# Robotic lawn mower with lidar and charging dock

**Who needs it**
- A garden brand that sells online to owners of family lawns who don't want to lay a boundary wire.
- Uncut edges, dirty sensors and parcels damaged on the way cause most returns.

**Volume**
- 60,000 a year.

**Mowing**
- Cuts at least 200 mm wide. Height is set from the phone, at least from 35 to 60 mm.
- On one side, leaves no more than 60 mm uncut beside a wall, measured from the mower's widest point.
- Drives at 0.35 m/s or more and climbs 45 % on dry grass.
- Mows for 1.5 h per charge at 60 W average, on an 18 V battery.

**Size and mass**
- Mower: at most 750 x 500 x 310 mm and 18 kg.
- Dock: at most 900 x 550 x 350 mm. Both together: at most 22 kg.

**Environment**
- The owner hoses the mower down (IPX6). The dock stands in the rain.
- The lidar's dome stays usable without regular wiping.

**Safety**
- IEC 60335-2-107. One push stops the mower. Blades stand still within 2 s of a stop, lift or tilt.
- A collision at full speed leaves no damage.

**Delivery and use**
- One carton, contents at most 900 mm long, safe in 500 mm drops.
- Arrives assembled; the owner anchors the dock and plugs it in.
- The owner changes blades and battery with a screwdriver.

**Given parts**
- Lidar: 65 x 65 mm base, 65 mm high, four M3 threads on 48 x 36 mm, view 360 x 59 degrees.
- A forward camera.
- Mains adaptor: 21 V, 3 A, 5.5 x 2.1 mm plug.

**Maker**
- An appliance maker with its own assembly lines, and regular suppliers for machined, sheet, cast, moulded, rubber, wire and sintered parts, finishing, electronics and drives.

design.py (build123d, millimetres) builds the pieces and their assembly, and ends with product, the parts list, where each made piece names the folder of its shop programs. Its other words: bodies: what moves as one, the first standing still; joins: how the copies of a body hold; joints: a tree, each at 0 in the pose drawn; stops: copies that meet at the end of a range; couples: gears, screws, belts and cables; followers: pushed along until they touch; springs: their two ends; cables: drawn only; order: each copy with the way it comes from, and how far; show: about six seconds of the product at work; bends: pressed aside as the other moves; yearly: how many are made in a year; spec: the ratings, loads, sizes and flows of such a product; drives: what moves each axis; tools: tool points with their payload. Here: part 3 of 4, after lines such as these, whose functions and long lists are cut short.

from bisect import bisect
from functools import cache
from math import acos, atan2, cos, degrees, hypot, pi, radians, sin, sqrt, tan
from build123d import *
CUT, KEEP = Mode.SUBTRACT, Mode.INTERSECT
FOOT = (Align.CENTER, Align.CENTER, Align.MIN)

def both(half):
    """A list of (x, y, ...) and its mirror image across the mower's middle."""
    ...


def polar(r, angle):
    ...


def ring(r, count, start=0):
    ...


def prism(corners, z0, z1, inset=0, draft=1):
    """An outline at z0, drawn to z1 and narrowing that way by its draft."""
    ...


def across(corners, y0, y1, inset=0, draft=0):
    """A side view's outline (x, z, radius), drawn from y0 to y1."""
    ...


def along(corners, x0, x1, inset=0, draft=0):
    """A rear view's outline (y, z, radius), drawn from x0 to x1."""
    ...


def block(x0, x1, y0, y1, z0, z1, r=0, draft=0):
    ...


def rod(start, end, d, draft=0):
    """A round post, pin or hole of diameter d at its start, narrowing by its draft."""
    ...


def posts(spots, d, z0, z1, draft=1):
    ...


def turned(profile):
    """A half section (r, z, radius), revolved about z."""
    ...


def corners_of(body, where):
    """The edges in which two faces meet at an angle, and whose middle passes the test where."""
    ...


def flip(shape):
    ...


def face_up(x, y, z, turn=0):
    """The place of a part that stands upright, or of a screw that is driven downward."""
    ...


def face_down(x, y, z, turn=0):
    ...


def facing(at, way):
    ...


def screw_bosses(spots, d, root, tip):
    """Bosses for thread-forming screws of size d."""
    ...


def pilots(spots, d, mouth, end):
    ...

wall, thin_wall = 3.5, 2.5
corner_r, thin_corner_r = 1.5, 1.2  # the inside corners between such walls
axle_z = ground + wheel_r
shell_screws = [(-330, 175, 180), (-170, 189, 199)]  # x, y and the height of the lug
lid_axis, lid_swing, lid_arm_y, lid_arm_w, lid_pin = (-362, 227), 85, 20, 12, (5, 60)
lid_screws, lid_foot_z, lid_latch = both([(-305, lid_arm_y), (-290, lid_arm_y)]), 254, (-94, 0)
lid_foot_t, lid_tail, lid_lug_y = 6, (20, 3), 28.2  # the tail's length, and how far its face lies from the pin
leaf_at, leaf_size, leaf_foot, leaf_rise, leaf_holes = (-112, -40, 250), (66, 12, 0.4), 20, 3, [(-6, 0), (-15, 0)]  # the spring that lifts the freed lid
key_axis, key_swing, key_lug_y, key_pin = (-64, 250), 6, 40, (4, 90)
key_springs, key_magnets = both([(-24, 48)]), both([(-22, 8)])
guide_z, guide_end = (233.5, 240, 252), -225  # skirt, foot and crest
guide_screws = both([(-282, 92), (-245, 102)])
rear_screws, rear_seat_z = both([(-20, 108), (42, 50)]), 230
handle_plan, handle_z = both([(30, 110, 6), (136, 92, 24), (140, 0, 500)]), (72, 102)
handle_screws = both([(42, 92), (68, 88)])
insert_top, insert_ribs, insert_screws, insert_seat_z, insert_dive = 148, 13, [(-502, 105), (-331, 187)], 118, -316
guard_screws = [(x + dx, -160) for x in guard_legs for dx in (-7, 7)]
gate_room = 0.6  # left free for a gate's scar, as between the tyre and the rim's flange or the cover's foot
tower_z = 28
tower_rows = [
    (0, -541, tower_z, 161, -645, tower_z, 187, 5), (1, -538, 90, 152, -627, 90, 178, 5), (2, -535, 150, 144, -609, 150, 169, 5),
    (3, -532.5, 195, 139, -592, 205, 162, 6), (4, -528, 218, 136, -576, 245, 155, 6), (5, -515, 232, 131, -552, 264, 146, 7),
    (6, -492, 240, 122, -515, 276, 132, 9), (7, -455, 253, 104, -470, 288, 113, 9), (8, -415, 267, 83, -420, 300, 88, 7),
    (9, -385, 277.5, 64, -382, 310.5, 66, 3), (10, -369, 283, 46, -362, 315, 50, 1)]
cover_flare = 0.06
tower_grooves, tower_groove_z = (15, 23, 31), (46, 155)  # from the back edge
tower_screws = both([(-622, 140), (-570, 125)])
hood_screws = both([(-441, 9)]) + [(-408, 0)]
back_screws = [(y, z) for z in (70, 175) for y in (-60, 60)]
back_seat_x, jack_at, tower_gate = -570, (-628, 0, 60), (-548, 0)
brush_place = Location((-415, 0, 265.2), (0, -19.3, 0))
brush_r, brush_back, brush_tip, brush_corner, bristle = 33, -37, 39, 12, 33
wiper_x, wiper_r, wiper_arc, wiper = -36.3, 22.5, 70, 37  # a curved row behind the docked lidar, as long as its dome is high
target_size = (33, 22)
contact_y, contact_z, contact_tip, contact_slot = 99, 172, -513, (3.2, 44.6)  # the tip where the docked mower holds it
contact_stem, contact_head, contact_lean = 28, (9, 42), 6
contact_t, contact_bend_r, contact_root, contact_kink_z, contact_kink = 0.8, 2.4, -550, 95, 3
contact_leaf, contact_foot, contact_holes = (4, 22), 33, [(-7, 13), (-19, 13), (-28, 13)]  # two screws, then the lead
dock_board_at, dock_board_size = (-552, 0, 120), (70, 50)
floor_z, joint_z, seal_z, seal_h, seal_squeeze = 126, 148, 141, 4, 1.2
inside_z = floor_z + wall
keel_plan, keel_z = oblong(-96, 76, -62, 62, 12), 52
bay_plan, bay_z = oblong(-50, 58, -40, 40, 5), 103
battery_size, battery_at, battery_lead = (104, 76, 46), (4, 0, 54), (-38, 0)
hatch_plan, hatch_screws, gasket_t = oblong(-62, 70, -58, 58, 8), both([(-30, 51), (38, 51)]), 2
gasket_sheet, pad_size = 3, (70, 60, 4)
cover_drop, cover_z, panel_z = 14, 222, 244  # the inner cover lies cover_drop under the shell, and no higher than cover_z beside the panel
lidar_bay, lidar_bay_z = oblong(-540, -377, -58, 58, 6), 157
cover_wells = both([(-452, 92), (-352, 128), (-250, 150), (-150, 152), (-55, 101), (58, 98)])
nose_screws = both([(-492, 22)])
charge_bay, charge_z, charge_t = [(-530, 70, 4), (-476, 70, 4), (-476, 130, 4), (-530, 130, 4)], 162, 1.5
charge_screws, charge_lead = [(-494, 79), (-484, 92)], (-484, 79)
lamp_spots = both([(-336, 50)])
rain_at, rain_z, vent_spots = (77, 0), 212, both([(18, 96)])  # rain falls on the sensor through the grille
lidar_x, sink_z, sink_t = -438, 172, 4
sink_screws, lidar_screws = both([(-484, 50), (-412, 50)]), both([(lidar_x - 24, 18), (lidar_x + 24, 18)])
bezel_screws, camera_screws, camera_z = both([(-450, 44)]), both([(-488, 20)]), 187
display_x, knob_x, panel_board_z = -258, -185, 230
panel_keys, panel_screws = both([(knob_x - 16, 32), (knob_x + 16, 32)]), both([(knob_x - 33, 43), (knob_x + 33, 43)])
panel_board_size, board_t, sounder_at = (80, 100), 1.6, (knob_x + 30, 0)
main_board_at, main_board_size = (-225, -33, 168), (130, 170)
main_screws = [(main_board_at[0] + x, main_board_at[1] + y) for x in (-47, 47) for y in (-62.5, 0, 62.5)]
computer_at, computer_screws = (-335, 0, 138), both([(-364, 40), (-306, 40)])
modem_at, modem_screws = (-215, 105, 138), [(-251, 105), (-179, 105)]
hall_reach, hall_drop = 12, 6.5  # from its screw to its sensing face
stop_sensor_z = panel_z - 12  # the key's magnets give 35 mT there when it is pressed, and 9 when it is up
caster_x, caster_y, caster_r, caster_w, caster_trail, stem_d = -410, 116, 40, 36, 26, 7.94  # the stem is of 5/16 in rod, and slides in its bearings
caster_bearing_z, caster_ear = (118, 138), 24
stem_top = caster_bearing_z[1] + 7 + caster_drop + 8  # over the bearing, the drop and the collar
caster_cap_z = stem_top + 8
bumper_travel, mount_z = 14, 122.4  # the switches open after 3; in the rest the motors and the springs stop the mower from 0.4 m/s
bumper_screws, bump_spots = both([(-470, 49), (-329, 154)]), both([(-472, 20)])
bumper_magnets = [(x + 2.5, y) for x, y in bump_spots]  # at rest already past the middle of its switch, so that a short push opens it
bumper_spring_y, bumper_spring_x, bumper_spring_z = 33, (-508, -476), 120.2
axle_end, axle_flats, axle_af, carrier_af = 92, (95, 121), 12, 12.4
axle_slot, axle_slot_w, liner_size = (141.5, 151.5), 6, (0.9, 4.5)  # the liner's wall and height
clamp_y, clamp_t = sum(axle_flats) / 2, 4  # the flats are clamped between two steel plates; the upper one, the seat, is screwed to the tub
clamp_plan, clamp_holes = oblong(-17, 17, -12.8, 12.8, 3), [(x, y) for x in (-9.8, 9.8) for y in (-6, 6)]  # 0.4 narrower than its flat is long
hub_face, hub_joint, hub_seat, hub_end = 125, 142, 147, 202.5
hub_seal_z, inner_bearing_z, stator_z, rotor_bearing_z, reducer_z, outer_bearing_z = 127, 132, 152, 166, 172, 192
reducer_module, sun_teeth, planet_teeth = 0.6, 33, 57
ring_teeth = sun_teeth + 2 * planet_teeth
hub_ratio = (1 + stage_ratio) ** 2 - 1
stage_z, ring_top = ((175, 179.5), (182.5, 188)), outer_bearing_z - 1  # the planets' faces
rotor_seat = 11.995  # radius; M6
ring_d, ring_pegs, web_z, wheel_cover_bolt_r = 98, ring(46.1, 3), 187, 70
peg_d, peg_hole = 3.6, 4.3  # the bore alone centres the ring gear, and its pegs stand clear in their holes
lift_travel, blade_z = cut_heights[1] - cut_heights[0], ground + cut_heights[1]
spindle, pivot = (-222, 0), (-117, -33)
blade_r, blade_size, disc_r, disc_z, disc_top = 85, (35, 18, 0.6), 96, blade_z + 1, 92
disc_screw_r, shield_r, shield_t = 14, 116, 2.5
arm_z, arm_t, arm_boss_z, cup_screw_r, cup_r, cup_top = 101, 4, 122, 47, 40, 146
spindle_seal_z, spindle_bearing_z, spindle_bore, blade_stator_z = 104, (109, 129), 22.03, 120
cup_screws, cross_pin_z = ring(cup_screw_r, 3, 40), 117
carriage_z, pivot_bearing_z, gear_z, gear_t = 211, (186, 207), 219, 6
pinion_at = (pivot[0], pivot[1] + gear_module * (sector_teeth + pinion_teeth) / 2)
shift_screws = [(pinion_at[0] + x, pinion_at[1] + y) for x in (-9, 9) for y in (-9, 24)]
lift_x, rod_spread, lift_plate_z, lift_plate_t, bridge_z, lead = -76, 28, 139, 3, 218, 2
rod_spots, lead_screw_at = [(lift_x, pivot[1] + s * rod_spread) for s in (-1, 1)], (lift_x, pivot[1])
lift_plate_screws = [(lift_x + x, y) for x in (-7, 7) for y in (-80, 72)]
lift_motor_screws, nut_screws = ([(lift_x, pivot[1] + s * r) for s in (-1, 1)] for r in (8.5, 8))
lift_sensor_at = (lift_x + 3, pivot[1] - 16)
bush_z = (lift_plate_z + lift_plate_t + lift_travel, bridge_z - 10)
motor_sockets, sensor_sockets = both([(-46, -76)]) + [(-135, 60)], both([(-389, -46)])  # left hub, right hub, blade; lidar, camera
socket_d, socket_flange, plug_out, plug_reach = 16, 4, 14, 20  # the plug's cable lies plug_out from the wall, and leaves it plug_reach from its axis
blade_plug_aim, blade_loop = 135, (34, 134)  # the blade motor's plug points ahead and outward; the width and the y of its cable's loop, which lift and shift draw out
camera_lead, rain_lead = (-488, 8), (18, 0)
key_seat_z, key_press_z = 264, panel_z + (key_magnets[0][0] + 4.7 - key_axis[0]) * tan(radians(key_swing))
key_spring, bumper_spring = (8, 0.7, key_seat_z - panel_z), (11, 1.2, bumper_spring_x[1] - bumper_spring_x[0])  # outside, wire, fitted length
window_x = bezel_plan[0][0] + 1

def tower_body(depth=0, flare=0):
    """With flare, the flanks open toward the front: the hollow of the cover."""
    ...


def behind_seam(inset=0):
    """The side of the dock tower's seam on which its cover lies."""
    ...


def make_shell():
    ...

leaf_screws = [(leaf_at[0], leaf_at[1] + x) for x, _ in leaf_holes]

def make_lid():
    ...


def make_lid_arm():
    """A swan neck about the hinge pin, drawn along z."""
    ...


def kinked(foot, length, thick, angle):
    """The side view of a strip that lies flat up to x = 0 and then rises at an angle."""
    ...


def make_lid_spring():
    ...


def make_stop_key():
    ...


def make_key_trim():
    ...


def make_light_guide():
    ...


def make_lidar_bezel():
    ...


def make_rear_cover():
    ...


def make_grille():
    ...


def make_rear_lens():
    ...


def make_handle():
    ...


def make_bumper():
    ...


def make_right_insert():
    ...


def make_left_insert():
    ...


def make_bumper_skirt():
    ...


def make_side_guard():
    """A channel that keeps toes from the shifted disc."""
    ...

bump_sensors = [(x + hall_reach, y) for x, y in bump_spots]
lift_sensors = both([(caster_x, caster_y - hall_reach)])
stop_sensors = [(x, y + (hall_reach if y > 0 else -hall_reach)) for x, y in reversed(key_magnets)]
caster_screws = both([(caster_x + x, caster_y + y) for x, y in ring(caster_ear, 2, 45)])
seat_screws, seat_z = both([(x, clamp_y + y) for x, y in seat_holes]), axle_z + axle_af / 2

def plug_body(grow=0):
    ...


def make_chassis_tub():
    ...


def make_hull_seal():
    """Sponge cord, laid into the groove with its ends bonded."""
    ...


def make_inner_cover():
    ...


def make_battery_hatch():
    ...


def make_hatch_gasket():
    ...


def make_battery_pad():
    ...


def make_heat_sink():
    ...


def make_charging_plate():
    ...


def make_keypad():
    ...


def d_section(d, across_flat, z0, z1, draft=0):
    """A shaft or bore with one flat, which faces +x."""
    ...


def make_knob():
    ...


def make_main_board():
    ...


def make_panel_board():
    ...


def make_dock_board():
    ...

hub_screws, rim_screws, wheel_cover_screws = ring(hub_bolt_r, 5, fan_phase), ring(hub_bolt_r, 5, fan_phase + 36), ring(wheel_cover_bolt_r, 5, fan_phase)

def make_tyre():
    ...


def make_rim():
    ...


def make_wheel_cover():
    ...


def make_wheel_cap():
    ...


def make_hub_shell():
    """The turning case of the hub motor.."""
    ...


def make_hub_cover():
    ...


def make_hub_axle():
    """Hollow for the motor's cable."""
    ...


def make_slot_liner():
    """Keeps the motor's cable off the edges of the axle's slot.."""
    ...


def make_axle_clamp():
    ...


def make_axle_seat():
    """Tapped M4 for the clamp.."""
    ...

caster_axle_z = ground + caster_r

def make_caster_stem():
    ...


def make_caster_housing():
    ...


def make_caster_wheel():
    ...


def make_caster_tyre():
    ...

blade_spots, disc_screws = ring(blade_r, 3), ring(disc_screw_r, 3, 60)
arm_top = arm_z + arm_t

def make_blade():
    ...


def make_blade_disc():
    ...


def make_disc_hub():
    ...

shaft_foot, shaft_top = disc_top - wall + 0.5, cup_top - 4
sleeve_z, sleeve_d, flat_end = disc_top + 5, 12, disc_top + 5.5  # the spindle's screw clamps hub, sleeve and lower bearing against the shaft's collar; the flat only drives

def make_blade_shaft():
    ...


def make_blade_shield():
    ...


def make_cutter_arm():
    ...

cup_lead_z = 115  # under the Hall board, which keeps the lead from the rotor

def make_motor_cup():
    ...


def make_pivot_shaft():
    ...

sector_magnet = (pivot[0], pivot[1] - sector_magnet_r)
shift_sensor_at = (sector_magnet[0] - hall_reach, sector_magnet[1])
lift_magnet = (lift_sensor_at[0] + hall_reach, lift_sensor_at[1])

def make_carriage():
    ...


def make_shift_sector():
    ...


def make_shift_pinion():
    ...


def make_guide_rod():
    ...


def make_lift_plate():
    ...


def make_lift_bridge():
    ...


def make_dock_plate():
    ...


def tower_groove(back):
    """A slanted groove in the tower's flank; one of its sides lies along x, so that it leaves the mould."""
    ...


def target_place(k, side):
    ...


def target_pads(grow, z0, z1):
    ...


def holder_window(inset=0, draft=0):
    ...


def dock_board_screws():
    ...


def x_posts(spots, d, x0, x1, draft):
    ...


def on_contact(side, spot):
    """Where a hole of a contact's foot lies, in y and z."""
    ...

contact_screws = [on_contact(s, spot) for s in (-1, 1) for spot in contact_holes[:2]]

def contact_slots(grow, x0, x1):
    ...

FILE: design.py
def make_dock_tower():
    with BuildPart() as backing:
        add(x_posts(back_screws, 8.6, -528, back_seat_x, 0.6) + x_posts(dock_board_screws(), 7, -528, dock_board_at[0], 0.6) + x_posts(contact_screws, 7, -528, contact_root, 0.6) + target_pads(2.6, 5, -2.6))
        add(tower_body(wall / 2), mode=KEEP)
    with BuildPart() as tower:
        add(tower_body())
        add(tower_body(wall), mode=CUT)
        add([behind_seam(), holder_window()], mode=CUT)
        fillet(corners_of(tower.part, lambda p: p.X > -620 and p.Z < tower_z + 4 and tower_body(wall).is_inside(p, 0.01)), corner_r)  # round the floor
        add([backing.part] + contact_slots(2, -535.5, -530))
        grooves = [tower_groove(back) for back in tower_grooves]
        add(grooves + [flip(g) for g in grooves] + target_pads(0.3, 8, 0) + contact_slots(0, -529, -540), mode=CUT)
        add(x_posts(back_screws, 2.8, back_seat_x, -541, 0.55) + x_posts(dock_board_screws(), 2.32, dock_board_at[0], -540, 0.55) + x_posts(contact_screws, 2.32, contact_root, -540.6, 0.55)
            + posts(tower_screws, 4.6, tower_z - 1, tower_z + 5, 0), mode=CUT)
    return tower.part


hood_seat_z = 283


def cover_wells_x(grow=0):
    """Wells in the back of the dock cover: four for its screws, one for the supply's socket."""
    floor = grow * wall / thin_wall
    return x_posts(back_screws, 13 + 2 * grow, -660, back_seat_x - wall + floor, 1.2) + x_posts([jack_at[1:]], 17 + 2 * grow, -660, jack_at[0] + floor, 1.2)


def make_dock_cover():
    with BuildPart() as inside:
        add(cover_wells_x(thin_wall) + screw_bosses(hood_screws, 3.5, 320, hood_seat_z))
        add(tower_body(wall / 2), mode=KEEP)
    with BuildPart() as cover:
        add(tower_body())
        add(tower_body(wall, cover_flare) - across([(-367.7, 290), (-368.4, 330), (-350, 330), (-350, 290)], -100, 100), mode=CUT)
        add(behind_seam(0.4), mode=KEEP)
        add(inside.part)
        add(cover_wells_x() + x_posts(back_screws, 4, back_seat_x - 5, back_seat_x + 1, 0) + x_posts([jack_at[1:]], 8.2, jack_at[0] - 1, jack_at[0] + 5, 0)
            + pilots(hood_screws, 3.5, hood_seat_z, hood_seat_z + 11.5), mode=CUT)
    return cover.part


def brush_track(width, z0, z1, draft=0):
    """The U along which the bristles stand, with the wiper's curved row across it."""
    u = [(brush_back - 60, -brush_r), (brush_tip, -brush_r, brush_corner), (brush_tip, brush_r, brush_corner), (brush_back - 60, brush_r)]
    track = (prism(u, z0, z1, -width / 2, -draft) - prism(u, z0, z1, width / 2, draft)) & block(brush_back, 60, -60, 60, z0, z1)
    (x, y), flare = polar(wiper_r, wiper_arc), (z1 - z0) * tan(radians(draft))
    curve = turned([(wiper_r - width / 2, z0), (wiper_r + width / 2, z0), (wiper_r + width / 2 + flare, z1), (wiper_r - width / 2 - flare, z1)]) & block(x, 30, -30, 30, z0, z1)
    ends = [block(x - width / 2, x + width / 2, s * (y - width / 2 - 0.5), s * brush_r, z0, z1, draft=-draft) for s in (-1, 1)]
    return track + Pos(wiper_x, 0) * curve.fuse(*ends)


def make_brush_holder():
    with BuildPart() as wells:
        add(posts(hood_screws, 14.5, 250, hood_seat_z, 1.5))
        add(tower_body(wall / 2), mode=KEEP)
    with BuildPart() as holder:
        add(tower_body() & Pos(gate_room - 0.2, 0, 0) * holder_window(0.2, 0.7))  # its gate lies on the back edge
        add(tower_body(wall), mode=CUT)
        add(block(-470, -374, -50, 50, 288, 310), mode=CUT)
        fillet(corners_of(holder.part, lambda p: abs(p.Y) < 1 and hood_seat_z + 1 < p.Z < 288), corner_r)  # behind the lip
        add([wells.part, brush_place * brush_track(5, 0, 2.4, 21)])
        add(posts(hood_screws, 9.6, 250, hood_seat_z - wall, 1.5) + posts(hood_screws, 4, hood_seat_z - 4, hood_seat_z, 0), mode=CUT)
    return holder.part


def make_target():
    with BuildPart() as target:
        with BuildSketch():
            RectangleRounded(*target_size, 5)
        extrude(amount=0.5)
    return target.part


def contact_blade():
    """The blade's outline from the stem's one edge round the head to the other: along the leaf, and out from it."""
    touch = Vector(charge_z - contact_kink_z, contact_tip - contact_root + contact_t).rotate(Axis.Z, -contact_kink)
    middle, (deep, high) = contact_z - contact_kink_z + 2, contact_head
    at = lambda half, back, *r: (middle + half, touch.Y - back - (middle + half - touch.X) * tan(radians(contact_lean + contact_kink)), *r)
    return [at(-contact_stem / 2, deep), at(-high / 2, deep, 1), at(-high / 2, 0, 1.5), at(high / 2, 0, 1.5), at(high / 2, deep, 1), at(contact_stem / 2, deep)]


def make_dock_contact():
    """A leaf spring along x with the blade bent up from its side. The same piece serves left and right."""
    t, r, blade = contact_t, contact_bend_r, contact_blade()
    low, top, rise = blade[0][0], blade[-1][0], Rot(0, -contact_kink, 0)
    with BuildPart() as contact:
        add(across(kinked(contact_foot, top, t, contact_kink), *contact_leaf))
        fillet(contact.edges().filter_by(Axis.Z).group_by(Axis.X)[0], 2)
        add(rise * along([(contact_leaf[0] + 1, 0), (0, 0, r + t), (0, 6), (t, 6), (t, t, r), (contact_leaf[0] + 1, t)], low, top))
        add(rise * across([(low, 5), *blade, (top, 5)], 0, t))
        add(posts(contact_holes, 3.2, 0, t, 0), mode=CUT)
    return contact.part

# ---------------------------------------------------------------- Bought parts, to their catalogue sizes, but for lidar and brush


def solid(*shapes, holes=()):
    with BuildPart() as part:
        add(list(shapes))
        if holes:
            add(list(holes), mode=CUT)
    return part.part


def tube(bore, outside, z0, z1):
    return turned([(bore / 2, z0), (outside / 2, z0), (outside / 2, z1), (bore / 2, z1)])


def cross_recess(d, top):
    return [block(-a * d, a * d, -b * d, b * d, top + 0.1, top - 0.45 * d, draft=4) for a, b in ((0.48, 0.11), (0.11, 0.48))]


def hex_socket(af, top, deep):
    return [prism(ring(af / sqrt(3), 6), top + 0.1, top - deep, draft=0)]


def make_tapping_screw(d, length):
    head, high = 0.945 * d, 0.83 * d
    return solid(turned([(0, -length), (0.1 * d, -length), (d / 2, 0.8 * d - length), (d / 2, 0), (head, 0), (head, 0.58 * high), (0.68 * head, high), (0, high)]), holes=cross_recess(d, high))


def threaded_shank(d, length):
    return [(0, -length), (0.38 * d, -length), (d / 2, 0.12 * d - length), (d / 2, 0)]


def make_pan_screw(length):  # ISO 7045, M3
    return solid(turned(threaded_shank(3, length) + [(2.8, 0), (2.8, 1.1), (1.6, 2.4), (0, 2.4)]), holes=cross_recess(3, 2.4))


def make_cap_screw(length):  # ISO 4762, M4
    return solid(turned(threaded_shank(4, length) + [(3.5, 0), (3.5, 3.6), (3.15, 4), (0, 4)]), holes=hex_socket(3, 4, 2.2))


def make_button_screw(d, length):  # ISO 7380
    return solid(turned(threaded_shank(d, length) + [(0.95 * d, 0), (0.95 * d, 0.08 * d), (0.75 * d, 0.36 * d), (0.39 * d, 0.55 * d), (0, 0.55 * d)]), holes=hex_socket(0.6 * d, 0.55 * d, 0.33 * d))


def make_blade_screw():
    return solid(turned(threaded_shank(4, 7)[:3] + [(2, -1), (3, -1), (3, 0), (5.5, 0), (5.5, 1), (3, 2.4), (0, 2.4)]), holes=cross_recess(4, 2.4))


def make_ring(bore, outside, high, z=0):
    """A washer, bush, seal, collar or insert."""
    return solid(tube(bore, outside, z, z + high))


def make_collar():
    return solid(turned([(4, 0), (6, 0), (8, 1), (8, 7), (6, 8), (4, 8)]), holes=[rod((0, 0, 4), (9, 0, 4), 4)])


def make_set_screw():  # ISO 4026, M4 x 4
    return solid(turned(threaded_shank(4, 4) + [(0, 0)]), holes=hex_socket(2, 0, 1.5))


def make_spring_pin():
    return solid(tube(2.4, 4, 0, 24), holes=[block(0, 3, -0.15, 0.15, 0, 24)])


def make_round(d, high):
    """A magnet, dowel pin or window."""
    edge = min(0.05 * d, 0.3)
    return solid(turned([(0, 0), (d / 2 - edge, 0), (d / 2, edge), (d / 2, high - edge), (d / 2 - edge, high), (0, high)]))


BEARINGS = {"608": (8, 22, 7), "6001": (12, 28, 8), "6002": (15, 32, 9), "6802": (15, 24, 5), "6902": (15, 28, 7)}  # all sealed, 2RS; those of the hubs are tight on both rings, and have C3 clearance


def make_bearing(number, inner):
    bore, outside, width = BEARINGS[number]
    split = bore + 0.32 * (outside - bore)
    return solid(tube(bore, split, 0, width) if inner else tube(split + 0.6, outside, 0, width))


def make_o_ring(bore, cord):
    return solid(Solid.make_torus((bore + cord) / 2, cord / 2))


def make_spring(outside, wire, fitted):
    return solid(tube(outside - 2 * wire, outside, 0, fitted))


def make_grommet(cable_d):
    """Its bore as it sits, stretched round the cable; its groove as moulded, larger than the hole."""
    r = cable_d / 2
    return solid(turned([(r, -1.5), (4.8, -1.5), (5.9, -0.3), (5.9, 0), (5.5, 0), (5.5, wall), (7, wall), (7, wall + 1.5), (r, wall + 1.5)]))


def make_socket():
    """M12 x 1 inside and M16 x 1.5 outside, with a flat; its flange lies inside the hull on an O-ring, which is not drawn"""
    return solid(d_section(socket_d, socket_d - 1, -wall, 3.5), rod((0, 0, -wall), (0, 0, -wall - socket_flange), 20), holes=[rod((0, 0, 3.5), (0, 0, -4.5), 12)])


def make_socket_ring():
    """A slotted ring nut."""
    return solid(tube(socket_d, 20, 0, 3), holes=[Rot(0, 0, 90 * k) * block(9, 11, -1.5, 1.5, 0, 3) for k in range(4)])


def make_plug():
    """Angled, and moulded onto its cable; the knurled ring turns by itself, and is drawn in one with the body"""
    return solid(rod((0, 0, -3.5), (0, 0, 3.5), 12), rod((0, 0, 3.5), (0, 0, 8.5), 14.5), rod((0, 0, 8.5), (0, 0, plug_out + 6), 12.6), rod((0, 0, plug_out), (plug_reach, 0, plug_out), 10, 4))


def make_vent():
    """A cap over a membrane, with six openings in its rim."""
    return solid(turned([(3.5, -wall), (4.95, -wall), (4.95, 0), (11, 0), (11, 4), (10, 5), (0, 5), (0, 1), (3.5, 1)]), holes=[Rot(0, 0, 60 * k) * block(8, 12, -2, 2, 1.5, 3) for k in range(6)])


def make_hall_sensor():
    return solid(block(-3.8, hall_reach - 5, -3.8, 3.8, 0, 2.5, 1.5), block(hall_reach - 6, hall_reach + 6, -4.5, 4.5, 0.5 - hall_drop, 2.5, 1), holes=posts([(0, 0)], 3.2, 0, 3, 0))


def make_rain_sensor():
    return solid(block(-3.8, 7, -3.8, 3.8, 0, 2.5, 1.5), block(6, 18, -14, 14, 0.5 - hall_drop, 2.5, 2), *posts([(13, -5), (13, 5)], 5, 2, 4.5, 0), holes=posts([(0, 0)], 3.2, 0, 3, 0))


def make_lidar():
    with BuildPart() as lidar:
        with BuildSketch():
            RectangleRounded(65, 65, 9)
        extrude(amount=25)
        chamfer(lidar.faces().sort_by(Axis.Z)[-1].edges(), 4)
        add([block(x - 1.2, x + 1.2, s * 24, s * 34, 14, 26) for x in range(-18, 19, 6) for s in (-1, 1)], mode=CUT)
        with Locations((0, 0, 25)):
            Cylinder(21, 20, align=FOOT)
        with Locations((0, 0, 45)):
            Sphere(20, arc_size1=0, align=FOOT)
        add(posts([(x - lidar_x, y) for x, y in lidar_screws], 3, 0, 7, 0), mode=CUT)
    return lidar.part


def make_camera():
    lens_z = camera_z - sink_z - sink_t
    return solid(block(-9, 9, -13, 13, 0, 18, 2), block(-4, 4, -24.5, 24.5, 0, 2, 2), rod((-9, 0, lens_z), (-17.5, 0, lens_z), 12), holes=posts([(0, y) for _, y in camera_screws], 3.3, 0, 3, 0))


def make_display():
    return solid(block(-27, 27, -36, 36, 0, 1.1, 4), block(-22, 22, -31, 31, 0, -5.5))


def make_encoder():
    return solid(block(-6, 6, -6, 6, 0, 6.5), rod((0, 0, 6), (0, 0, 12), 7), holes=[rod((0, 0, 2), (0, 0, 12), 6.1)])


def make_encoder_shaft():
    return solid(rod((0, 0, 2), (0, 0, 25.2), 6))  # knurled where the knob sits; the knurl is not drawn


def make_lamp():
    return solid(turned([(0, 0), (2.9, 0), (2.9, 1), (2.5, 1), (2.5, 6.2), (1.8, 7.9), (0, 8.6)]), *(block(s, s * 1.5, -0.25, 0.25, -4, 0.5) for s in (-1, 1)))


def make_computer():
    fins = [block(-24, 24, y - 0.8, y + 0.8, 7, 20) for y in range(-30, 31, 6)]
    fan = block(-20, 20, -20, 20, 20, 30, 3) - tube(20, 38, 22, 30)
    return solid(block(-34, 34, -45, 45, 0, 1.6, 3), block(-24, 24, -33, 33, 1, 8), *fins, fan, holes=posts([(x - computer_at[0], y) for x, y in computer_screws], 3.2, 0, 2, 0))


def make_modem():
    return solid(block(-30, 30, -19, 19, 0, 14, 4), block(-41, 41, -5, 5, 0, 2, 3), block(-9, 9, -9, 9, 13, 18), holes=posts([(x - modem_at[0], 0) for x, _ in modem_screws], 3.2, 0, 3, 0))


def make_battery():
    with BuildPart() as battery:
        Box(*battery_size, align=FOOT)
        fillet(battery.edges().filter_by(Axis.X), 7)
        add(Pos(battery_lead[0] - battery_at[0], 0, bay_z + wall - battery_at[2]) * plug_body(), mode=CUT)
    return battery.part


def make_battery_plug():
    return solid(plug_body(), block(-7, 7, -13, 13, 0, 2, 2))


def make_stator(bore, teeth=12):
    poles = [Rot(0, 0, 360 * k / teeth) * piece for k in range(teeth) for piece in (block(17, 26.5, -3.6, 3.6, 0, 13, 1.2), block(25.5, 28.5, -5.2, 5.2, 1.5, 11.5))]
    return solid(tube(bore, 38, 0, 12), *poles)


def make_hub_rotor():
    z = rotor_bearing_z
    return solid(turned([(29.5, stator_z - 0.5), (34.5, stator_z - 0.5), (34.5, z + 5.8), (14.5, z + 5.8), (14.5, z + 8), (rotor_seat, z + 8), (rotor_seat, z), (14.5, z), (14.5, z + 3), (29.5, z + 3)]))


sun_r, planet_r, ring_r = (reducer_module * teeth / 2 for teeth in (sun_teeth, planet_teeth, ring_teeth))  # the gears are drawn as their pitch circles


def planets(z0, z1):
    """Three planets, and between them the posts of their cage."""
    return posts(ring(sun_r + planet_r, 3), 2 * planet_r - 0.2, z0, z1, 0) + posts(ring(30, 3, 60), 14, z0, z1, 0)


def make_sun():
    """Its flange is pressed into the rotor, up to the bearing's outer ring."""
    z, top = rotor_bearing_z + 5, stage_z[0][1] - 0.1
    return solid(turned([(10.5, z), (12.01, z), (12.01, z + 3), (sun_r, z + 3), (sun_r, top), (7.8, top), (7.8, z + 0.5), (10.5, z + 0.5)]))


def make_stage_carrier():
    """The first stage's planets in their carrier, which is one piece with the second stage's sun."""
    (low, plate), (second, top) = stage_z
    return solid(*planets(low, plate), tube(15.1, 78, plate, second - 0.5), tube(15.1, 2 * sun_r, plate, top - 0.1))


def make_ring_gear():
    """With three pegs that drive the hub shell, and the shield that keeps the grease from the motor."""
    low = stage_z[0][0]
    return solid(tube(2 * ring_r, ring_d - 0.05, reducer_z, ring_top), tube(23, 2 * ring_r + 1, low - 0.8, low - 0.3), *posts(ring_pegs, peg_d, ring_top - 1, ring_top + 2.5, 0))


def make_planet_carrier():
    low, plate = stage_z[1]
    return solid(*planets(low, plate), *posts([(0, 0)], 78, plate, plate + 3.5, 0), *posts([(0, 0)], 17, plate, outer_bearing_z, 0),
                 holes=[rod((0, 0, plate), (0, 0, outer_bearing_z), 15.02) & block(-9, 9, -carrier_af / 2, carrier_af / 2, plate, outer_bearing_z)])


def make_blade_rotor():
    z = spindle_bearing_z[1] + 7
    return solid(turned([(29.5, blade_stator_z + 1), (34.5, blade_stator_z + 1), (34.5, z + 5), (6, z + 5), (6, shaft_top), (3.985, shaft_top), (3.985, z), (6, z), (6, z + 2), (29.5, z + 2)]))


def make_lift_motor():
    return solid(turned([(0, -62), (11, -62), (11, -52), (12.2, -52), (12.2, -21), (12.5, -21), (12.5, 0), (3.5, 0), (3.5, 2.5), (2.03, 2.5), (2.03, -9), (0, -9)]),
                 holes=posts([(0, y - pivot[1]) for _, y in lift_motor_screws], 3, 0, -5, 0))


def make_lift_motor_shaft():
    return solid(rod((0, 0, -9), (0, 0, 4), 4), d_section(4, 3.5, 4, 12))

def make_lead_screw():
    top = bridge_z - lift_plate_z
    return solid(turned([(0, 4), (5, 4), (5, 14), (4, 14), (4, top - 0.2), (3, top - 0.2), (3, top + lift_plate_t), (0, top + lift_plate_t)]), holes=[d_section(4.04, 3.54, 4, 12.5)])


def make_lead_nut():
    return solid(tube(8.1, 22, -3.5, 0), tube(8.1, 10.2, -15, -3), holes=posts([(0, y - pivot[1]) for _, y in nut_screws], 3, 0, -3.5, 0))


def make_shift_motor():
    return solid(block(-16, 16, -15, 31, 0, -21.5, 3), rod((0, 30, -11), (0, 72, -11), 22), holes=[rod((0, 0, 0), (0, 0, -15), 6.06)] + posts([(x - pinion_at[0], y - pinion_at[1]) for x, y in shift_screws], 3, 0, -6, 0))


def make_shift_motor_shaft():
    return solid(rod((0, 0, -15), (0, 0, 5.5), 6), d_section(6, 5.5, 5, 15))


def make_jack():
    return solid(turned([(0, -13), (3.25, -13), (3.25, -8), (4, -8), (4, 0), (5, 0), (5, 2), (2.85, 2), (2.85, -7), (1, -7), (1, 1), (0, 1)]))


def make_jack_nut():
    return solid(prism(ring(13 / sqrt(3), 6), 0, 4, draft=0), holes=posts([(0, 0)], 8, 0, 4, 0))


def make_brush():
    """Tufts of bristles round three sides; the lidar's dome is drawn through the curved row each time the mower comes or goes."""
    corner = [(brush_tip - brush_corner + x, brush_r - brush_corner + y) for x, y in (polar(brush_corner, a) for a in range(5, 90, 10))]
    spots = both([(x, brush_r) for x in range(brush_back + 1, 27, 2)] + corner + [(brush_tip, y) for y in range(0, 21, 2)])
    row = [(wiper_x + x, y) for x, y in (polar(wiper_r, a) for a in range(-wiper_arc, wiper_arc + 1, 5))]
    return solid(brush_track(4.6, -1.5, 0), *posts(spots, 1.5, -1, -1.5 - bristle, 0), *posts(row, 1.5, -1, -wiper, 0))


# ---------------------------------------------------------------- Places

HERE = Location()
hubs = [Plane((0, 0, axle_z), x_dir=(-s, 0, 0), z_dir=(0, s, 0)).location for s in (-1, 1)]  # left, right
casters = [Pos(caster_x, s * caster_y) for s in (-1, 1)]
caster_axles = [c * Plane((caster_trail, 0, caster_axle_z), x_dir=(1, 0, 0), z_dir=(0, -1, 0)).location for c in casters]
stem_collars = [c * Pos(0, 0, z) for c in casters for z in (caster_bearing_z[0] - 8, stem_top - 8)]
axle_collars = [c * Pos(0, 0, z) for c in caster_axles for z in (-18.2, 10.2)]
cutter, swing = Pos(*spindle), Pos(*pivot)
lid_arms = [Plane((lid_axis[0], s * lid_arm_y, lid_axis[1]), x_dir=(1, 0, 0), z_dir=(0, -1, 0)).location for s in (-1, 1)]
blades = [cutter * Rot(0, 0, 120 * k) * Pos(blade_r, 0, blade_z) for k in range(3)]
lift_axis, knob_axis = Pos(*lead_screw_at, lift_plate_z), Pos(knob_x, 0, panel_board_z + board_t)
dock_contacts = [Plane((contact_root - contact_t, *on_contact(s, (0, 0))), x_dir=(0, 0, 1), z_dir=(1, 0, 0)).location for s in (-1, 1)]
dock_board_place = Plane(dock_board_at, x_dir=(0, -1, 0), z_dir=(-1, 0, 0)).location
hall_places = [face_up(x, y, inside_z + hall_drop, 180) for x, y in bump_sensors] + [face_up(*shift_sensor_at, gear_z + gear_t + 1 + hall_drop)]
drop_places = [face_up(x, y, caster_cap_z + hall_drop, 90 if y > 0 else -90) for x, y in lift_sensors]
stop_places = [face_down(x, y, stop_sensor_z, -90 if y > 0 else 90) for x, y in stop_sensors]
lift_hall_place = face_up(*lift_sensor_at, bridge_z + lift_plate_t)
clamps = [Pos(0, s * clamp_y) * Rot(0, 0, turn) for s, turn in ((-1, 180), (1, 0))]
clamp_z, guard_seat_z = axle_z - axle_af / 2 - clamp_t, floor_z - wall
motor_ports, sensor_ports = [face_down(*spot, floor_z) for spot in motor_sockets], [face_up(*spot, lidar_bay_z) for spot in sensor_sockets]
motor_plugs, sensor_plugs = ([port * Rot(0, 0, turn) for port, turn in zip(*lot)] for lot in ((motor_ports, (0, 0, -blade_plug_aim)), (sensor_ports, (90, -90))))


def tower_floor(x):
    front, back = tower_rows[0][1], tower_rows[0][4]
    return round(tower_z + wall - wall / 3 * (x + 3 - front) / (back - front), 2)


def heads_up(spots, z, on=HERE):
    return [on * face_up(p[0], p[1], z) for p in spots]


def heads_down(spots, z, on=HERE):
    return [on * face_down(p[0], p[1], z) for p in spots]


def heads_x(spots, x, way):
    return [facing((x, y, z), (way, 0, 0)) for y, z in spots]


# ---------------------------------------------------------------- Assembly


def copies(piece, places):
    return [place * piece for place in places]


if __name__ == "__main__":
    assembly = Compound(children=[
        HERE * make_dock_plate(),  # Dock plate-1
        HERE * make_dock_tower(),  # Dock tower-1
        HERE * make_dock_cover(),  # Dock cover-1
        HERE * make_brush_holder(),  # Brush holder-1
        brush_place * make_brush(),  # Brush-1
        *copies(make_target(), [target_place(0, s) for s in (-1, 1)]),  # Target
        *copies(make_target(), [target_place(1, s) for s in (-1, 1)]),  # Dark target
        *copies(make_dock_contact(), dock_contacts),  # Dock contact
        *copies(make_tapping_screw(2.9, 9.5), heads_x(contact_screws, contact_root - contact_t, -1)),  # Contact screw
        dock_board_place * make_dock_board(),  # Dock board-1
        *copies(make_tapping_screw(2.9, 9.5), heads_x(dock_board_screws(), dock_board_at[0] - board_t, -1)),  # Dock board screw
        facing(jack_at, (-1, 0, 0)) * make_jack(),  # Supply socket-1
        facing((jack_at[0] + wall, *jack_at[1:]), (1, 0, 0)) * make_jack_nut(),  # Socket nut-1
        *copies(make_tapping_screw(4.2, 16), [face_up(x, y, tower_floor(x)) for x, y in tower_screws]),  # Tower screw
        *copies(make_tapping_screw(3.5, 13), heads_x(back_screws, back_seat_x - wall, -1)),  # Back screw
        *copies(make_tapping_screw(3.5, 13), heads_down(hood_screws, hood_seat_z - wall)),  # Hood screw
        HERE * make_shell(),  # Shell-1
        *copies(make_tapping_screw(3.5, 13), [face_down(x, s * y, z - wall) for x, y, z in shell_screws for s in (-1, 1)]),  # Shell screw
        HERE * make_lid(),  # Lid-1
        *copies(make_lid_arm(), lid_arms),  # Lid arm
        *copies(make_tapping_screw(2.9, 13), heads_down(lid_screws, lid_foot_z - lid_foot_t)),  # Lid screw
        face_up(*leaf_at, 90) * make_lid_spring(),  # Lid spring-1
        *copies(make_tapping_screw(2.9, 6.5), heads_up(leaf_screws, leaf_at[2] + leaf_size[2])),  # Spring screw
        facing((lid_axis[0], -lid_pin[1] / 2, lid_axis[1]), (0, 1, 0)) * make_round(*lid_pin),  # Lid pin-1
        *copies(make_round(6, 3), [Pos(*lid_latch, panel_z + z) for z in (0, 3)]),  # Lid magnet
        HERE * make_stop_key(),  # Stop key-1
        HERE * make_key_trim(),  # Key trim-1
        facing((key_axis[0], -key_pin[1] / 2, key_axis[1]), (0, 1, 0)) * make_round(*key_pin),  # Key pin-1
        *copies(make_spring(*key_spring), heads_up(key_springs, panel_z)),  # Key spring
        *copies(make_round(6, 3), heads_up(key_magnets, key_press_z)),  # Key magnet
        HERE * make_light_guide(),  # Light guide-1
        *copies(make_tapping_screw(2.9, 9.5), heads_up(guide_screws, guide_z[0] + thin_wall)),  # Guide screw
        *copies(make_lamp(), heads_up(lamp_spots, cover_z - wall - 1)),  # Lamp
        HERE * make_lidar_bezel(),  # Lidar bezel-1
        *copies(make_pan_screw(8), heads_up(bezel_screws, sink_z + sink_t + thin_wall)),  # Bezel screw
        facing((window_x, 0, camera_z), (-1, 0, 0)) * make_round(14, 1),  # Camera window-1
        HERE * make_rear_cover(),  # Rear cover-1
        *copies(make_tapping_screw(3.5, 13), heads_up(rear_screws, rear_seat_z + wall)),  # Rear screw
        HERE * make_grille(),  # Grille-1
        HERE * make_rear_lens(),  # Rear lens-1
        HERE * make_handle(),  # Handle-1
        *copies(make_tapping_screw(4.2, 16), heads_down(handle_screws, handle_z[1] - wall)),  # Handle screw
        HERE * make_bumper(),  # Bumper-1
        HERE * make_left_insert(),  # Left insert-1
        HERE * make_right_insert(),  # Right insert-1
        HERE * make_bumper_skirt(),  # Bumper skirt-1
        *copies(make_tapping_screw(3.5, 13), heads_down(both(insert_screws), insert_seat_z - wall)),  # Insert screw
        *copies(make_ring(4.3, 12, 1), heads_up(bumper_screws, mount_z - 1)),  # Mount washer
        *copies(make_tapping_screw(3.5, 13), heads_down(bumper_screws, mount_z - 1)),  # Mount screw
        *copies(make_spring(*bumper_spring), [facing((bumper_spring_x[0], s * bumper_spring_y, bumper_spring_z), (1, 0, 0)) for s in (-1, 1)]),  # Bumper spring
        *copies(make_round(6, 3), heads_up(bumper_magnets, mount_z)),  # Bumper magnet
        HERE * make_chassis_tub(),  # Chassis tub-1
        HERE * make_side_guard(),  # Side guard-1
        *copies(make_tapping_screw(3.5, 13), heads_down(guard_screws, guard_seat_z)),  # Guard screw
        HERE * make_hull_seal(),  # Hull seal-1
        HERE * make_inner_cover(),  # Inner cover-1
        *copies(make_ring(3.6, 8, 1), heads_up(cover_wells + nose_screws, joint_z + wall)),  # Sealing washer
        *copies(make_tapping_screw(3.5, 16), heads_up(cover_wells + nose_screws, joint_z + wall + 0.8)),  # Cover screw
        *copies(make_vent(), heads_up(vent_spots, cover_z)),  # Vent
        Pos(*sounder_at, panel_z) * make_round(12, 0.4),  # Sound membrane-1
        *copies(make_socket(), motor_ports),  # Motor socket
        *copies(make_socket(), sensor_ports),  # Sensor socket
        *copies(make_socket_ring(), motor_ports + sensor_ports),  # Socket ring
        *copies(make_plug(), motor_plugs),  # Motor plug
        *copies(make_plug(), sensor_plugs),  # Sensor plug
        Pos(*rain_lead, cover_z - wall) * make_grommet(2.4),  # Small grommet-1
        *copies(make_ring(2.4, 5.7, 4), heads_up(both([charge_lead]), charge_z - 5)),  # Wire seal
        Pos(*battery_lead, bay_z + wall) * make_battery_plug(),  # Battery plug-1
        Pos(*battery_at) * make_battery(),  # Battery-1
        Pos(battery_at[0] + 6, 0, bay_z - pad_size[2]) * make_battery_pad(),  # Battery pad-1
        Pos(0, 0, keel_z - gasket_sheet) * make_hatch_gasket(),  # Hatch gasket-1
        HERE * make_battery_hatch(),  # Battery hatch-1
        *copies(make_tapping_screw(3.5, 13), heads_down(hatch_screws, keel_z - gasket_t - wall)),  # Hatch screw
        Pos(*main_board_at) * make_main_board(),  # Main board-1
        *copies(make_tapping_screw(2.9, 9.5), heads_up(main_screws, main_board_at[2] + board_t)),  # Main board screw
        Pos(*computer_at) * make_computer(),  # Computer-1
        *copies(make_tapping_screw(2.9, 9.5), heads_up(computer_screws, computer_at[2] + board_t)),  # Computer screw
        Pos(*modem_at) * make_modem(),  # Modem-1
        *copies(make_tapping_screw(2.9, 9.5), heads_up(modem_screws, modem_at[2] + 2)),  # Modem screw
        *copies(make_hall_sensor(), hall_places + [lift_hall_place]),  # Hall sensor
        *copies(make_hall_sensor(), drop_places),  # Drop sensor
        *copies(make_hall_sensor(), stop_places),  # Stop sensor
        *copies(make_tapping_screw(2.9, 9.5), [p * Pos(0, 0, 2.5) for p in hall_places + drop_places + stop_places + [Pos(*rain_at, rain_z)]]),  # Sensor screw
        lift_hall_place * Pos(0, 0, 2.5) * make_pan_screw(6),  # Lift sensor screw-1
        Pos(*rain_at, rain_z) * make_rain_sensor(),  # Rain sensor-1
        Pos(knob_x, 0, panel_board_z) * make_panel_board(),  # Panel board-1
        *copies(make_tapping_screw(2.9, 9.5), heads_down(panel_screws, panel_board_z)),  # Panel screw
        Pos(display_x, 0, panel_z) * make_display(),  # Display-1
        HERE * make_keypad(),  # Keypad-1
        knob_axis * make_encoder(),  # Encoder-1
        knob_axis * make_encoder_shaft(),  # Encoder shaft-1
        knob_axis * Pos(0, 0, 6.5) * make_ring(7, 14, 3.3),  # Encoder gasket-1
        Pos(knob_x, 0, panel_z + 1) * make_knob(),  # Knob-1
        HERE * make_heat_sink(),  # Heat sink-1
        *copies(make_tapping_screw(3.5, 13), heads_up(sink_screws, sink_z + sink_t)),  # Sink screw
        Pos(lidar_x, 0, sink_z + sink_t) * make_lidar(),  # Lidar-1
        *copies(make_pan_screw(8), heads_down(lidar_screws, sink_z)),  # Lidar screw
        Pos(camera_screws[0][0], 0, sink_z + sink_t) * make_camera(),  # Camera-1
        *copies(make_pan_screw(8), heads_up(camera_screws, sink_z + sink_t + 2)),  # Camera screw
        *copies(make_charging_plate(), [face_down(0, 0, charge_z + charge_t), face_up(0, 0, charge_z)]),  # Charging plate
        *copies(make_tapping_screw(2.9, 9.5), heads_up(both(charge_screws), charge_z + charge_t)),  # Charge screw
        *copies(make_tyre(), hubs),  # Tyre
        *copies(make_rim(), hubs),  # Rim
        *copies(make_wheel_cover(), hubs),  # Wheel cover
        *copies(make_wheel_cap(), hubs),  # Wheel cap
        *copies(make_tapping_screw(3.5, 13), [p for h in hubs for p in heads_down(wheel_cover_screws, web_z, h)]),  # Wheel cover screw
        *copies(make_tapping_screw(4.2, 19), [p for h in hubs for p in heads_down(rim_screws, hub_joint - 4, h)]),  # Rim screw
        *copies(make_hub_shell(), hubs),  # Hub shell
        *copies(make_hub_cover(), hubs),  # Hub cover
        *copies(make_hub_axle(), hubs),  # Hub axle
        *copies(make_slot_liner(), [h * Plane((0, 5, sum(axle_slot) / 2), x_dir=(1, 0, 0), z_dir=(0, 1, 0)).location for h in hubs]),  # Slot liner
        *copies(make_ring(4, 7.8, 6), [h * Pos(0, 0, axle_end) for h in hubs] + [cutter * facing((0, cup_r - 4, cup_lead_z), (0, 1, 0))]),  # Cable seal
        *copies(make_cap_screw(10), [p for h in hubs for p in heads_down(hub_screws, hub_joint - 4, h)]),  # Hub screw
        *copies(make_o_ring(104, 2), [h * Pos(0, 0, hub_joint - 0.75) for h in hubs]),  # Hub O-ring
        *copies(make_ring(15, 26.2, 5), [h * Pos(0, 0, hub_seal_z) for h in hubs]),  # Hub seal
        *copies(make_bearing("6002", True), [h * Pos(0, 0, inner_bearing_z) for h in hubs]),  # Inboard bearing inner ring
        *copies(make_bearing("6002", False), [h * Pos(0, 0, inner_bearing_z) for h in hubs]),  # Inboard bearing outer ring
        *copies(make_bearing("6001", True), [h * Pos(0, 0, outer_bearing_z) for h in hubs]),  # Outboard bearing inner ring
        *copies(make_bearing("6001", False), [h * Pos(0, 0, outer_bearing_z) for h in hubs]),  # Outboard bearing outer ring
        *copies(make_bearing("6802", True), [h * Pos(0, 0, rotor_bearing_z) for h in hubs]),  # Rotor bearing inner ring
        *copies(make_bearing("6802", False), [h * Pos(0, 0, rotor_bearing_z) for h in hubs]),  # Rotor bearing outer ring
        *copies(make_stator(16.95), [h * Pos(0, 0, stator_z) for h in hubs]),  # Hub stator
        *copies(make_hub_rotor(), hubs),  # Hub rotor
        *copies(make_ring(20, 46, 1.6), [h * Pos(0, 0, stator_z - 1.6) for h in hubs]),  # Hub Hall ring
        *copies(make_sun(), hubs),  # Sun gear
        *copies(make_stage_carrier(), hubs),  # Stage carrier
        *copies(make_planet_carrier(), hubs),  # Planet carrier
        *copies(make_ring_gear(), hubs),  # Ring gear
        *copies(make_axle_seat(), [c * Pos(0, 0, seat_z) for c in clamps]),  # Axle seat
        *copies(make_axle_clamp(), [c * Pos(0, 0, clamp_z) for c in clamps]),  # Axle clamp
        *copies(make_cap_screw(20), [p for c in clamps for p in heads_down(clamp_holes, clamp_z, c)]),  # Clamp screw
        *copies(make_tapping_screw(4.2, 16), heads_down(seat_screws, seat_z)),  # Seat screw
        *copies(make_caster_housing(), [c * Rot(0, 0, a) for c, a in zip(casters, (-45, 45))]),  # Caster housing
        *copies(make_tapping_screw(3.5, 13), heads_down(caster_screws, floor_z - wall)),  # Caster screw
        *copies(make_bearing("608", True), [c * Pos(0, 0, z) for c in casters for z in caster_bearing_z]),  # Caster bearing inner ring
        *copies(make_bearing("608", False), [c * Pos(0, 0, z) for c in casters for z in caster_bearing_z]),  # Caster bearing outer ring
        *copies(make_caster_stem(), casters),  # Caster stem
        *copies(make_collar(), stem_collars),  # Stem collar
        *copies(make_set_screw(), [c * facing((stem_d / 2 + 4, 0, 4), (1, 0, 0)) for c in stem_collars]),  # Stem set screw
        *copies(make_collar(), axle_collars),  # Axle collar
        *copies(make_set_screw(), [c * facing((stem_d / 2 + 4, 0, 4), (1, 0, 0)) for c in axle_collars]),  # Axle set screw
        *copies(make_ring(8.2, 11, caster_bearing_z[1] - caster_bearing_z[0] - 7), [c * Pos(0, 0, caster_bearing_z[0] + 7) for c in casters]),  # Bearing spacer
        *copies(make_round(6, 3), [c * Pos(0, 0, stem_top) for c in casters]),  # Stem magnet
        *copies(make_caster_wheel(), caster_axles),  # Caster wheel
        *copies(make_caster_tyre(), caster_axles),  # Caster tyre
        Pos(0, 0, lift_plate_z) * make_lift_plate(),  # Lift plate-1
        *copies(make_tapping_screw(3.5, 13), heads_up(lift_plate_screws, lift_plate_z + lift_plate_t)),  # Lift plate screw
        *copies(make_guide_rod(), heads_up(rod_spots, lift_plate_z + lift_plate_t)),  # Guide rod
        Pos(0, 0, bridge_z) * make_lift_bridge(),  # Lift bridge-1
        *copies(make_button_screw(4, 10), heads_down(rod_spots, lift_plate_z) + heads_up(rod_spots, bridge_z + lift_plate_t)),  # Rod screw
        lift_axis * make_lift_motor(),  # Lift motor-1
        lift_axis * make_lift_motor_shaft(),  # Lift motor shaft-1
        *copies(make_pan_screw(6), heads_up(lift_motor_screws, lift_plate_z + lift_plate_t)),  # Lift motor screw
        lift_axis * Pos(0, 0, lift_plate_t) * make_ring(4.2, 11, 1),  # Thrust washer-1
        lift_axis * make_lead_screw(),  # Lead screw-1
        Pos(*lead_screw_at, carriage_z) * make_lead_nut(),  # Lead nut-1
        *copies(make_pan_screw(8), heads_up(nut_screws, carriage_z + wall)),  # Nut screw
        HERE * make_carriage(),  # Carriage-1
        *copies(make_ring(8, 12, 10), [Pos(*p, z) for p in rod_spots for z in bush_z]),  # Guide bush
        Pos(*lift_magnet, carriage_z) * make_round(6, 3),  # Carriage magnet-1
        swing * Pos(0, 0, inside_z) * make_ring(18, 26, 7),  # Pivot seal-1
        Pos(*pinion_at, carriage_z) * make_shift_motor(),  # Shift motor-1
        Pos(*pinion_at, carriage_z) * make_shift_motor_shaft(),  # Shift motor shaft-1
        *copies(make_pan_screw(8), heads_up(shift_screws, carriage_z + wall)),  # Shift motor screw
        Pos(*pinion_at, gear_z - 0.5) * make_shift_pinion(),  # Shift pinion-1
        swing * Pos(0, 0, gear_z) * make_shift_sector(),  # Shift sector-1
        Pos(*sector_magnet, gear_z + gear_t - 3) * make_round(6, 3),  # Sector magnet-1
        swing * Pos(0, 0, gear_z + gear_t) * make_ring(5.3, 18, 1.2),  # Sector washer-1
        swing * Pos(0, 0, gear_z + gear_t + 1.2) * make_button_screw(5, 10),  # Sector screw-1
        swing * make_pivot_shaft(),  # Pivot shaft-1
        swing * Pos(0, 0, pivot_bearing_z[1] + 7) * make_ring(15.1, 19, gear_z - pivot_bearing_z[1] - 7),  # Sector spacer-1
        swing * Pos(0, 0, pivot_bearing_z[0] + 7) * make_ring(15.1, 19, pivot_bearing_z[1] - pivot_bearing_z[0] - 7),  # Pivot spacer-1
        *copies(make_bearing("6902", True), [swing * Pos(0, 0, z) for z in pivot_bearing_z]),  # Pivot bearing inner ring
        *copies(make_bearing("6902", False), [swing * Pos(0, 0, z) for z in pivot_bearing_z]),  # Pivot bearing outer ring
        facing((pivot[0], pivot[1] - 12, cross_pin_z), (0, 1, 0)) * make_spring_pin(),  # Cross pin-1
        cutter * make_cutter_arm(),  # Cutter arm-1
        cutter * make_motor_cup(),  # Motor cup-1
        cutter * Pos(0, 0, arm_top - 0.75) * make_o_ring(77, 2),  # Cup O-ring-1
        cutter * make_blade_shield(),  # Blade shield-1
        *copies(make_tapping_screw(3.5, 16), heads_down(cup_screws, arm_z - shield_t, cutter)),  # Cup screw
        cutter * Pos(0, 0, spindle_seal_z) * make_ring(sleeve_d, 18.2, 4),  # Spindle seal-1
        cutter * Pos(0, 0, sleeve_z) * make_ring(8.05, sleeve_d, spindle_bearing_z[0] - sleeve_z),  # Shaft sleeve-1
        *copies(make_bearing("608", True), [cutter * Pos(0, 0, z) for z in spindle_bearing_z]),  # Spindle bearing inner ring
        *copies(make_bearing("608", False), [cutter * Pos(0, 0, z) for z in spindle_bearing_z]),  # Spindle bearing outer ring
        cutter * Pos(0, 0, blade_stator_z) * make_stator(29.04),  # Blade stator-1
        cutter * make_blade_rotor(),  # Blade rotor-1
        cutter * Pos(0, 0, blade_stator_z - 1.6) * make_ring(33, 70, 1.6),  # Blade Hall ring-1
        cutter * make_blade_shaft(),  # Blade shaft-1
        cutter * make_disc_hub(),  # Disc hub-1
        cutter * Pos(0, 0, disc_top - wall - 1.6) * make_ring(4.3, 12, 1.6),  # Hub washer-1
        cutter * face_down(0, 0, disc_top - wall - 1.6) * make_button_screw(4, 10),  # Spindle screw-1
        cutter * make_blade_disc(),  # Blade disc-1
        *copies(make_button_screw(4, 8), heads_down(disc_screws, disc_top - wall, cutter)),  # Disc screw
        *copies(make_ring(4, 5, 6, -6), heads_down(blade_spots, disc_z, cutter)),  # Disc insert
        *copies(make_blade(), blades),  # Blade
        *copies(make_blade_screw(), heads_down(blade_spots, blade_z, cutter)),  # Blade screw
    ])


def made(folder, material, finish, **more):
    return {"folder": folder, "material": material, "finish": finish, **more}


def bought(name, finish=None, grams=None, **more):
    return {"bought": name, **({"finish": finish} if finish else {}), **({"grams": grams} if grams else {}), **more}


def thread(d, pitch, start, end, male=False):
    return {"male": male, "d": d, "pitch": pitch, "from": list(start), "to": list(end)}


def tapped(spots, z0, z1, about=(0, 0)):
    return [thread(3, 0.5, (x - about[0], y - about[1], z0), (x - about[0], y - about[1], z1)) for x, y in spots]


reducer = f"two-stage planetary reducer {hub_ratio:.2f}:1, module {reducer_module}, 8 N m rated, 16 N m peak"
socket_threads = [thread(socket_d, 1.5, (0, 0, 3.5), (0, 0, -wall), True), thread(12, 1, (0, 0, 3.5), (0, 0, -4.5))]
plug_threads = [thread(12, 1, (0, 0, 3.5), (0, 0, -3.5), True)]
pieces = {
    "Dock plate": made("dock_plate", "PP-GF30", "#3f4246 plastic"),
    "Dock tower": made("dock_tower", "ASA", "#4a4e53 plastic"),
    "Dock cover": made("dock_cover", "ASA", "#4a4e53 plastic"),
    "Brush holder": made("brush_holder", "ASA", "#4a4e53 plastic"),
    "Brush": bought("strip brush, nylon bristles 0.15 mm thick, 33 and 37 long, on an adhesive back", "#16171b plastic", 9, material="PA6", flexible=True),
    "Target": made("target", "PET", "#c9ccd4 plastic"),
    "Dark target": made("target", "PET", "#55575b plastic"),
    "Dock contact": made("dock_contact", "phosphor bronze", "nickel", flexible=True),
    "Contact screw": bought("TAPPING 2.9x9.5", "stainless steel"),
    "Dock board": made("dock_board", "FR4", "green"),
    "Dock board screw": bought("TAPPING 2.9x9.5", "stainless steel"),
    "Supply socket": bought("JACK 5.5x2.1"),
    "Socket nut": bought("ISO4035 M8x1"),
    "Tower screw": bought("TAPPING 4.2x16", "stainless steel"),
    "Back screw": bought("TAPPING 3.5x13", "stainless steel"),
    "Hood screw": bought("TAPPING 3.5x13", "stainless steel"),
    "Shell": made("shell", "ASA", "#b9bbc0 paint"),
    "Shell screw": bought("TAPPING 3.5x13", "stainless steel"),
    "Lid": made("lid", "PC", "#2b2d30 plastic"),
    "Lid arm": made("lid_arm", "zinc", "zinc steel"),
    "Lid screw": bought("TAPPING 2.9x13", "stainless steel"),
    "Lid spring": made("lid_spring", "stainless spring steel 301", "stainless steel", flexible=True),
    "Spring screw": bought("TAPPING 2.9x6.5", "stainless steel"),
    "Lid pin": bought("hinge pin 5 x 60 with one knurled end", "stainless steel", 9, material="stainless steel 303"),
    "Lid magnet": bought("MAGNET 6x3"),
    "Stop key": made("stop_key", "ASA", "#e5303a plastic"),
    "Key trim": made("key_trim", "ABS", "chrome"),
    "Key pin": bought("hinge pin 4 x 90 with one knurled end", "stainless steel", 9, material="stainless steel 303"),
    "Key spring": made("key_spring", "stainless spring steel 301", "stainless steel"),
    "Key magnet": bought("MAGNET 6x3"),
    "Light guide": made("light_guide", "PC", "#58c4ff plastic"),
    "Guide screw": bought("TAPPING 2.9x9.5", "stainless steel"),
    "Lamp": bought("LED 5", "blue"),
    "Lidar bezel": made("lidar_bezel", "ASA", "#1c1d1f plastic"),
    "Bezel screw": bought("ISO7045 M3x8", "stainless steel"),
    "Camera window": bought("cover glass 14 x 1", "clear", 0.4, material="glass"),
    "Rear cover": made("rear_cover", "ASA", "#3f4246 plastic"),
    "Rear screw": bought("TAPPING 3.5x13", "stainless steel"),
    "Grille": made("grille", "ASA", "#1c1d1f plastic"),
    "Rear lens": made("rear_lens", "PC", "#b5343e plastic"),
    "Handle": made("handle", "PC-ABS", "#3f4246 plastic"),
    "Handle screw": bought("TAPPING 4.2x16", "stainless steel"),
    "Bumper": made("bumper", "ASA", "#85878b plastic"),
    "Left insert": made("left_insert", "ASA", "#35373a plastic"),
    "Right insert": made("right_insert", "ASA", "#35373a plastic"),
    "Bumper skirt": made("bumper_skirt", "ASA", "#26272a plastic"),
    "Insert screw": bought("TAPPING 3.5x13", "stainless steel"),
    "Mount washer": bought("washer ISO 7093 M4, 12 x 1", "stainless steel", 0.8, material="stainless steel 304"),
    "Mount screw": bought("TAPPING 3.5x13", "stainless steel"),
    "Bumper spring": made("bumper_spring", "stainless spring steel 301", "stainless steel"),
    "Bumper magnet": bought("MAGNET 6x3"),
    "Chassis tub": made("chassis_tub", "PA6-GF30", "#2c2d30 plastic"),
    "Side guard": made("side_guard", "PA6-GF30", "#26272a plastic"),
    "Guard screw": bought("TAPPING 3.5x13", "stainless steel"),
    "Hull seal": bought("closed-cell silicone sponge cord 4 x 4, by the metre", "#d8772a rubber", 12, material="foam"),
    "Inner cover": made("inner_cover", "PA6-GF30", "#1c1d1f plastic"),
    "Sealing washer": bought("sealing washer 3.6 x 8 x 1, EPDM", "black rubber", 0.05, material="rubber EPDM"),
    "Cover screw": bought("TAPPING 3.5x16", "stainless steel"),
    "Vent": bought("pressure vent with PTFE membrane, 22 mm, IP67", "#eeeeea plastic", 2),
    "Sound membrane": bought("self-adhesive acoustic membrane 12 mm, IP67", "#202022 plastic", 0.05),
    "Motor socket": bought("panel socket M12, IP67, 3 poles of 8 A and 6 for signals, with O-ring and leads", "nickel", 14, threads=socket_threads),
    "Sensor socket": bought("panel socket M12, IP67, 8 poles of 2 A, with O-ring and leads", "nickel", 14, threads=socket_threads),
    "Socket ring": bought("slotted ring nut M16 x 1.5 for panel sockets", "nickel", 2.5, material="brass C360", threads=[thread(socket_d, 1.5, (0, 0, 0), (0, 0, 3))]),
    "Motor plug": bought("angled plug M12, IP67, 3 poles of 8 A and 6 for signals, moulded onto its cable", "#202022 plastic", 12, threads=plug_threads),
    "Sensor plug": bought("angled plug M12, IP67, 8 poles of 2 A, moulded onto its cable", "#202022 plastic", 12, threads=plug_threads),
    "Small grommet": bought("sealing grommet IP67 for a hole of 10 and a cable of 2.4", "black rubber", 0.8, material="rubber EPDM"),
    "Wire seal": bought("single-wire seal 2.4 x 5 x 4", "black rubber", 0.1, material="silicone"),
    "Battery plug": bought("bulkhead blade connector for battery packs, 6 poles, 20 A", "#202022 plastic", 8),
    "Battery": bought("lithium-ion pack 18 V 6 Ah, 10 cells 18650 of 3 Ah in 5S2P, with protection board and thermistor", "#2f66b3 plastic", 520),
    "Battery pad": made("battery_pad", "foam", "black foam"),
    "Hatch gasket": made("hatch_gasket", "foam", "black foam"),
    "Battery hatch": made("battery_hatch", "PC-ABS", "#2c2d30 plastic"),
    "Hatch screw": bought("TAPPING 3.5x13", "stainless steel"),
    "Main board": made("main_board", "FR4", "green"),
    "Main board screw": bought("TAPPING 2.9x9.5", "stainless steel"),
    "Computer": bought("computing module 5 V 8 W with heat sink and 40 mm fan, inertial sensor, Wi-Fi and Bluetooth", "aluminium", 145),
    "Computer screw": bought("TAPPING 2.9x9.5", "stainless steel"),
    "Modem": bought("4G and GNSS module 5 V 2 W with antennas", "#505257 plastic", 60),
    "Modem screw": bought("TAPPING 2.9x9.5", "stainless steel"),
    "Hall sensor": bought("potted Hall switch 5 V, on at 18 mT and off at 13 mT, with lead", "#202022 plastic", 3),
    "Drop sensor": bought("potted Hall switch 5 V, on at 7 mT and off at 4.5 mT, with lead", "#202022 plastic", 3),
    "Stop sensor": bought("potted Hall switch 5 V, normally closed, opens at 18 mT and closes at 13 mT, with lead", "#202022 plastic", 3),
    "Sensor screw": bought("TAPPING 2.9x9.5", "stainless steel"),
    "Lift sensor screw": bought("ISO7045 M3x6"),
    "Rain sensor": bought("rain sensor 3.3 V with two stainless electrodes", "#505257 plastic", 6),
    "Panel board": made("panel_board", "FR4", "green"),
    "Panel screw": bought("TAPPING 2.9x9.5", "stainless steel"),
    "Display": bought("LCD module 2.8 inch 3.3 V with bonded cover glass", "#0b0d12 plastic", 28),
    "Keypad": made("keypad", "rubber EPDM", "#45474b rubber"),
    "Encoder": bought("sealed rotary encoder EC11 with detents and knurled shaft", "zinc steel", 3),
    "Encoder shaft": bought("sealed rotary encoder EC11 with detents and knurled shaft", "aluminium", 2),
    "Encoder gasket": bought("closed-cell foam washer 7 x 14 x 3.3", "black foam", 0.05, material="foam"),
    "Knob": made("knob", "ABS", "chrome"),
    "Heat sink": made("heat_sink", "aluminium A380", "aluminium"),
    "Sink screw": bought("TAPPING 3.5x13", "stainless steel"),
    "Lidar": bought("3D lidar 360 x 59 degrees, 70 m, 18 V 6.5 W", "#26282d plastic", 265, threads=tapped(lidar_screws, 0, 7, (lidar_x, 0))),
    "Lidar screw": bought("ISO7045 M3x8", "stainless steel"),
    "Camera": bought("sealed camera module 1080p HDR, 5 V 1 W", "#202022 plastic", 18),
    "Camera screw": bought("ISO7045 M3x8", "stainless steel"),
    "Charging plate": made("charging_plate", "brass C260", "nickel"),
    "Charge screw": bought("TAPPING 2.9x9.5", "stainless steel"),
    "Tyre": made("tyre", "rubber NR", "#2a2b2d rubber"),
    "Rim": made("rim", "PA6-GF30", "#1c1d1f plastic"),
    "Wheel cover": made("wheel_cover", "ASA", "#4b4d51 plastic"),
    "Wheel cap": made("wheel_cap", "ASA", "#8f9195 plastic"),
    "Wheel cover screw": bought("TAPPING 3.5x13", "stainless steel"),
    "Rim screw": bought("TAPPING 4.2x19", "stainless steel"),
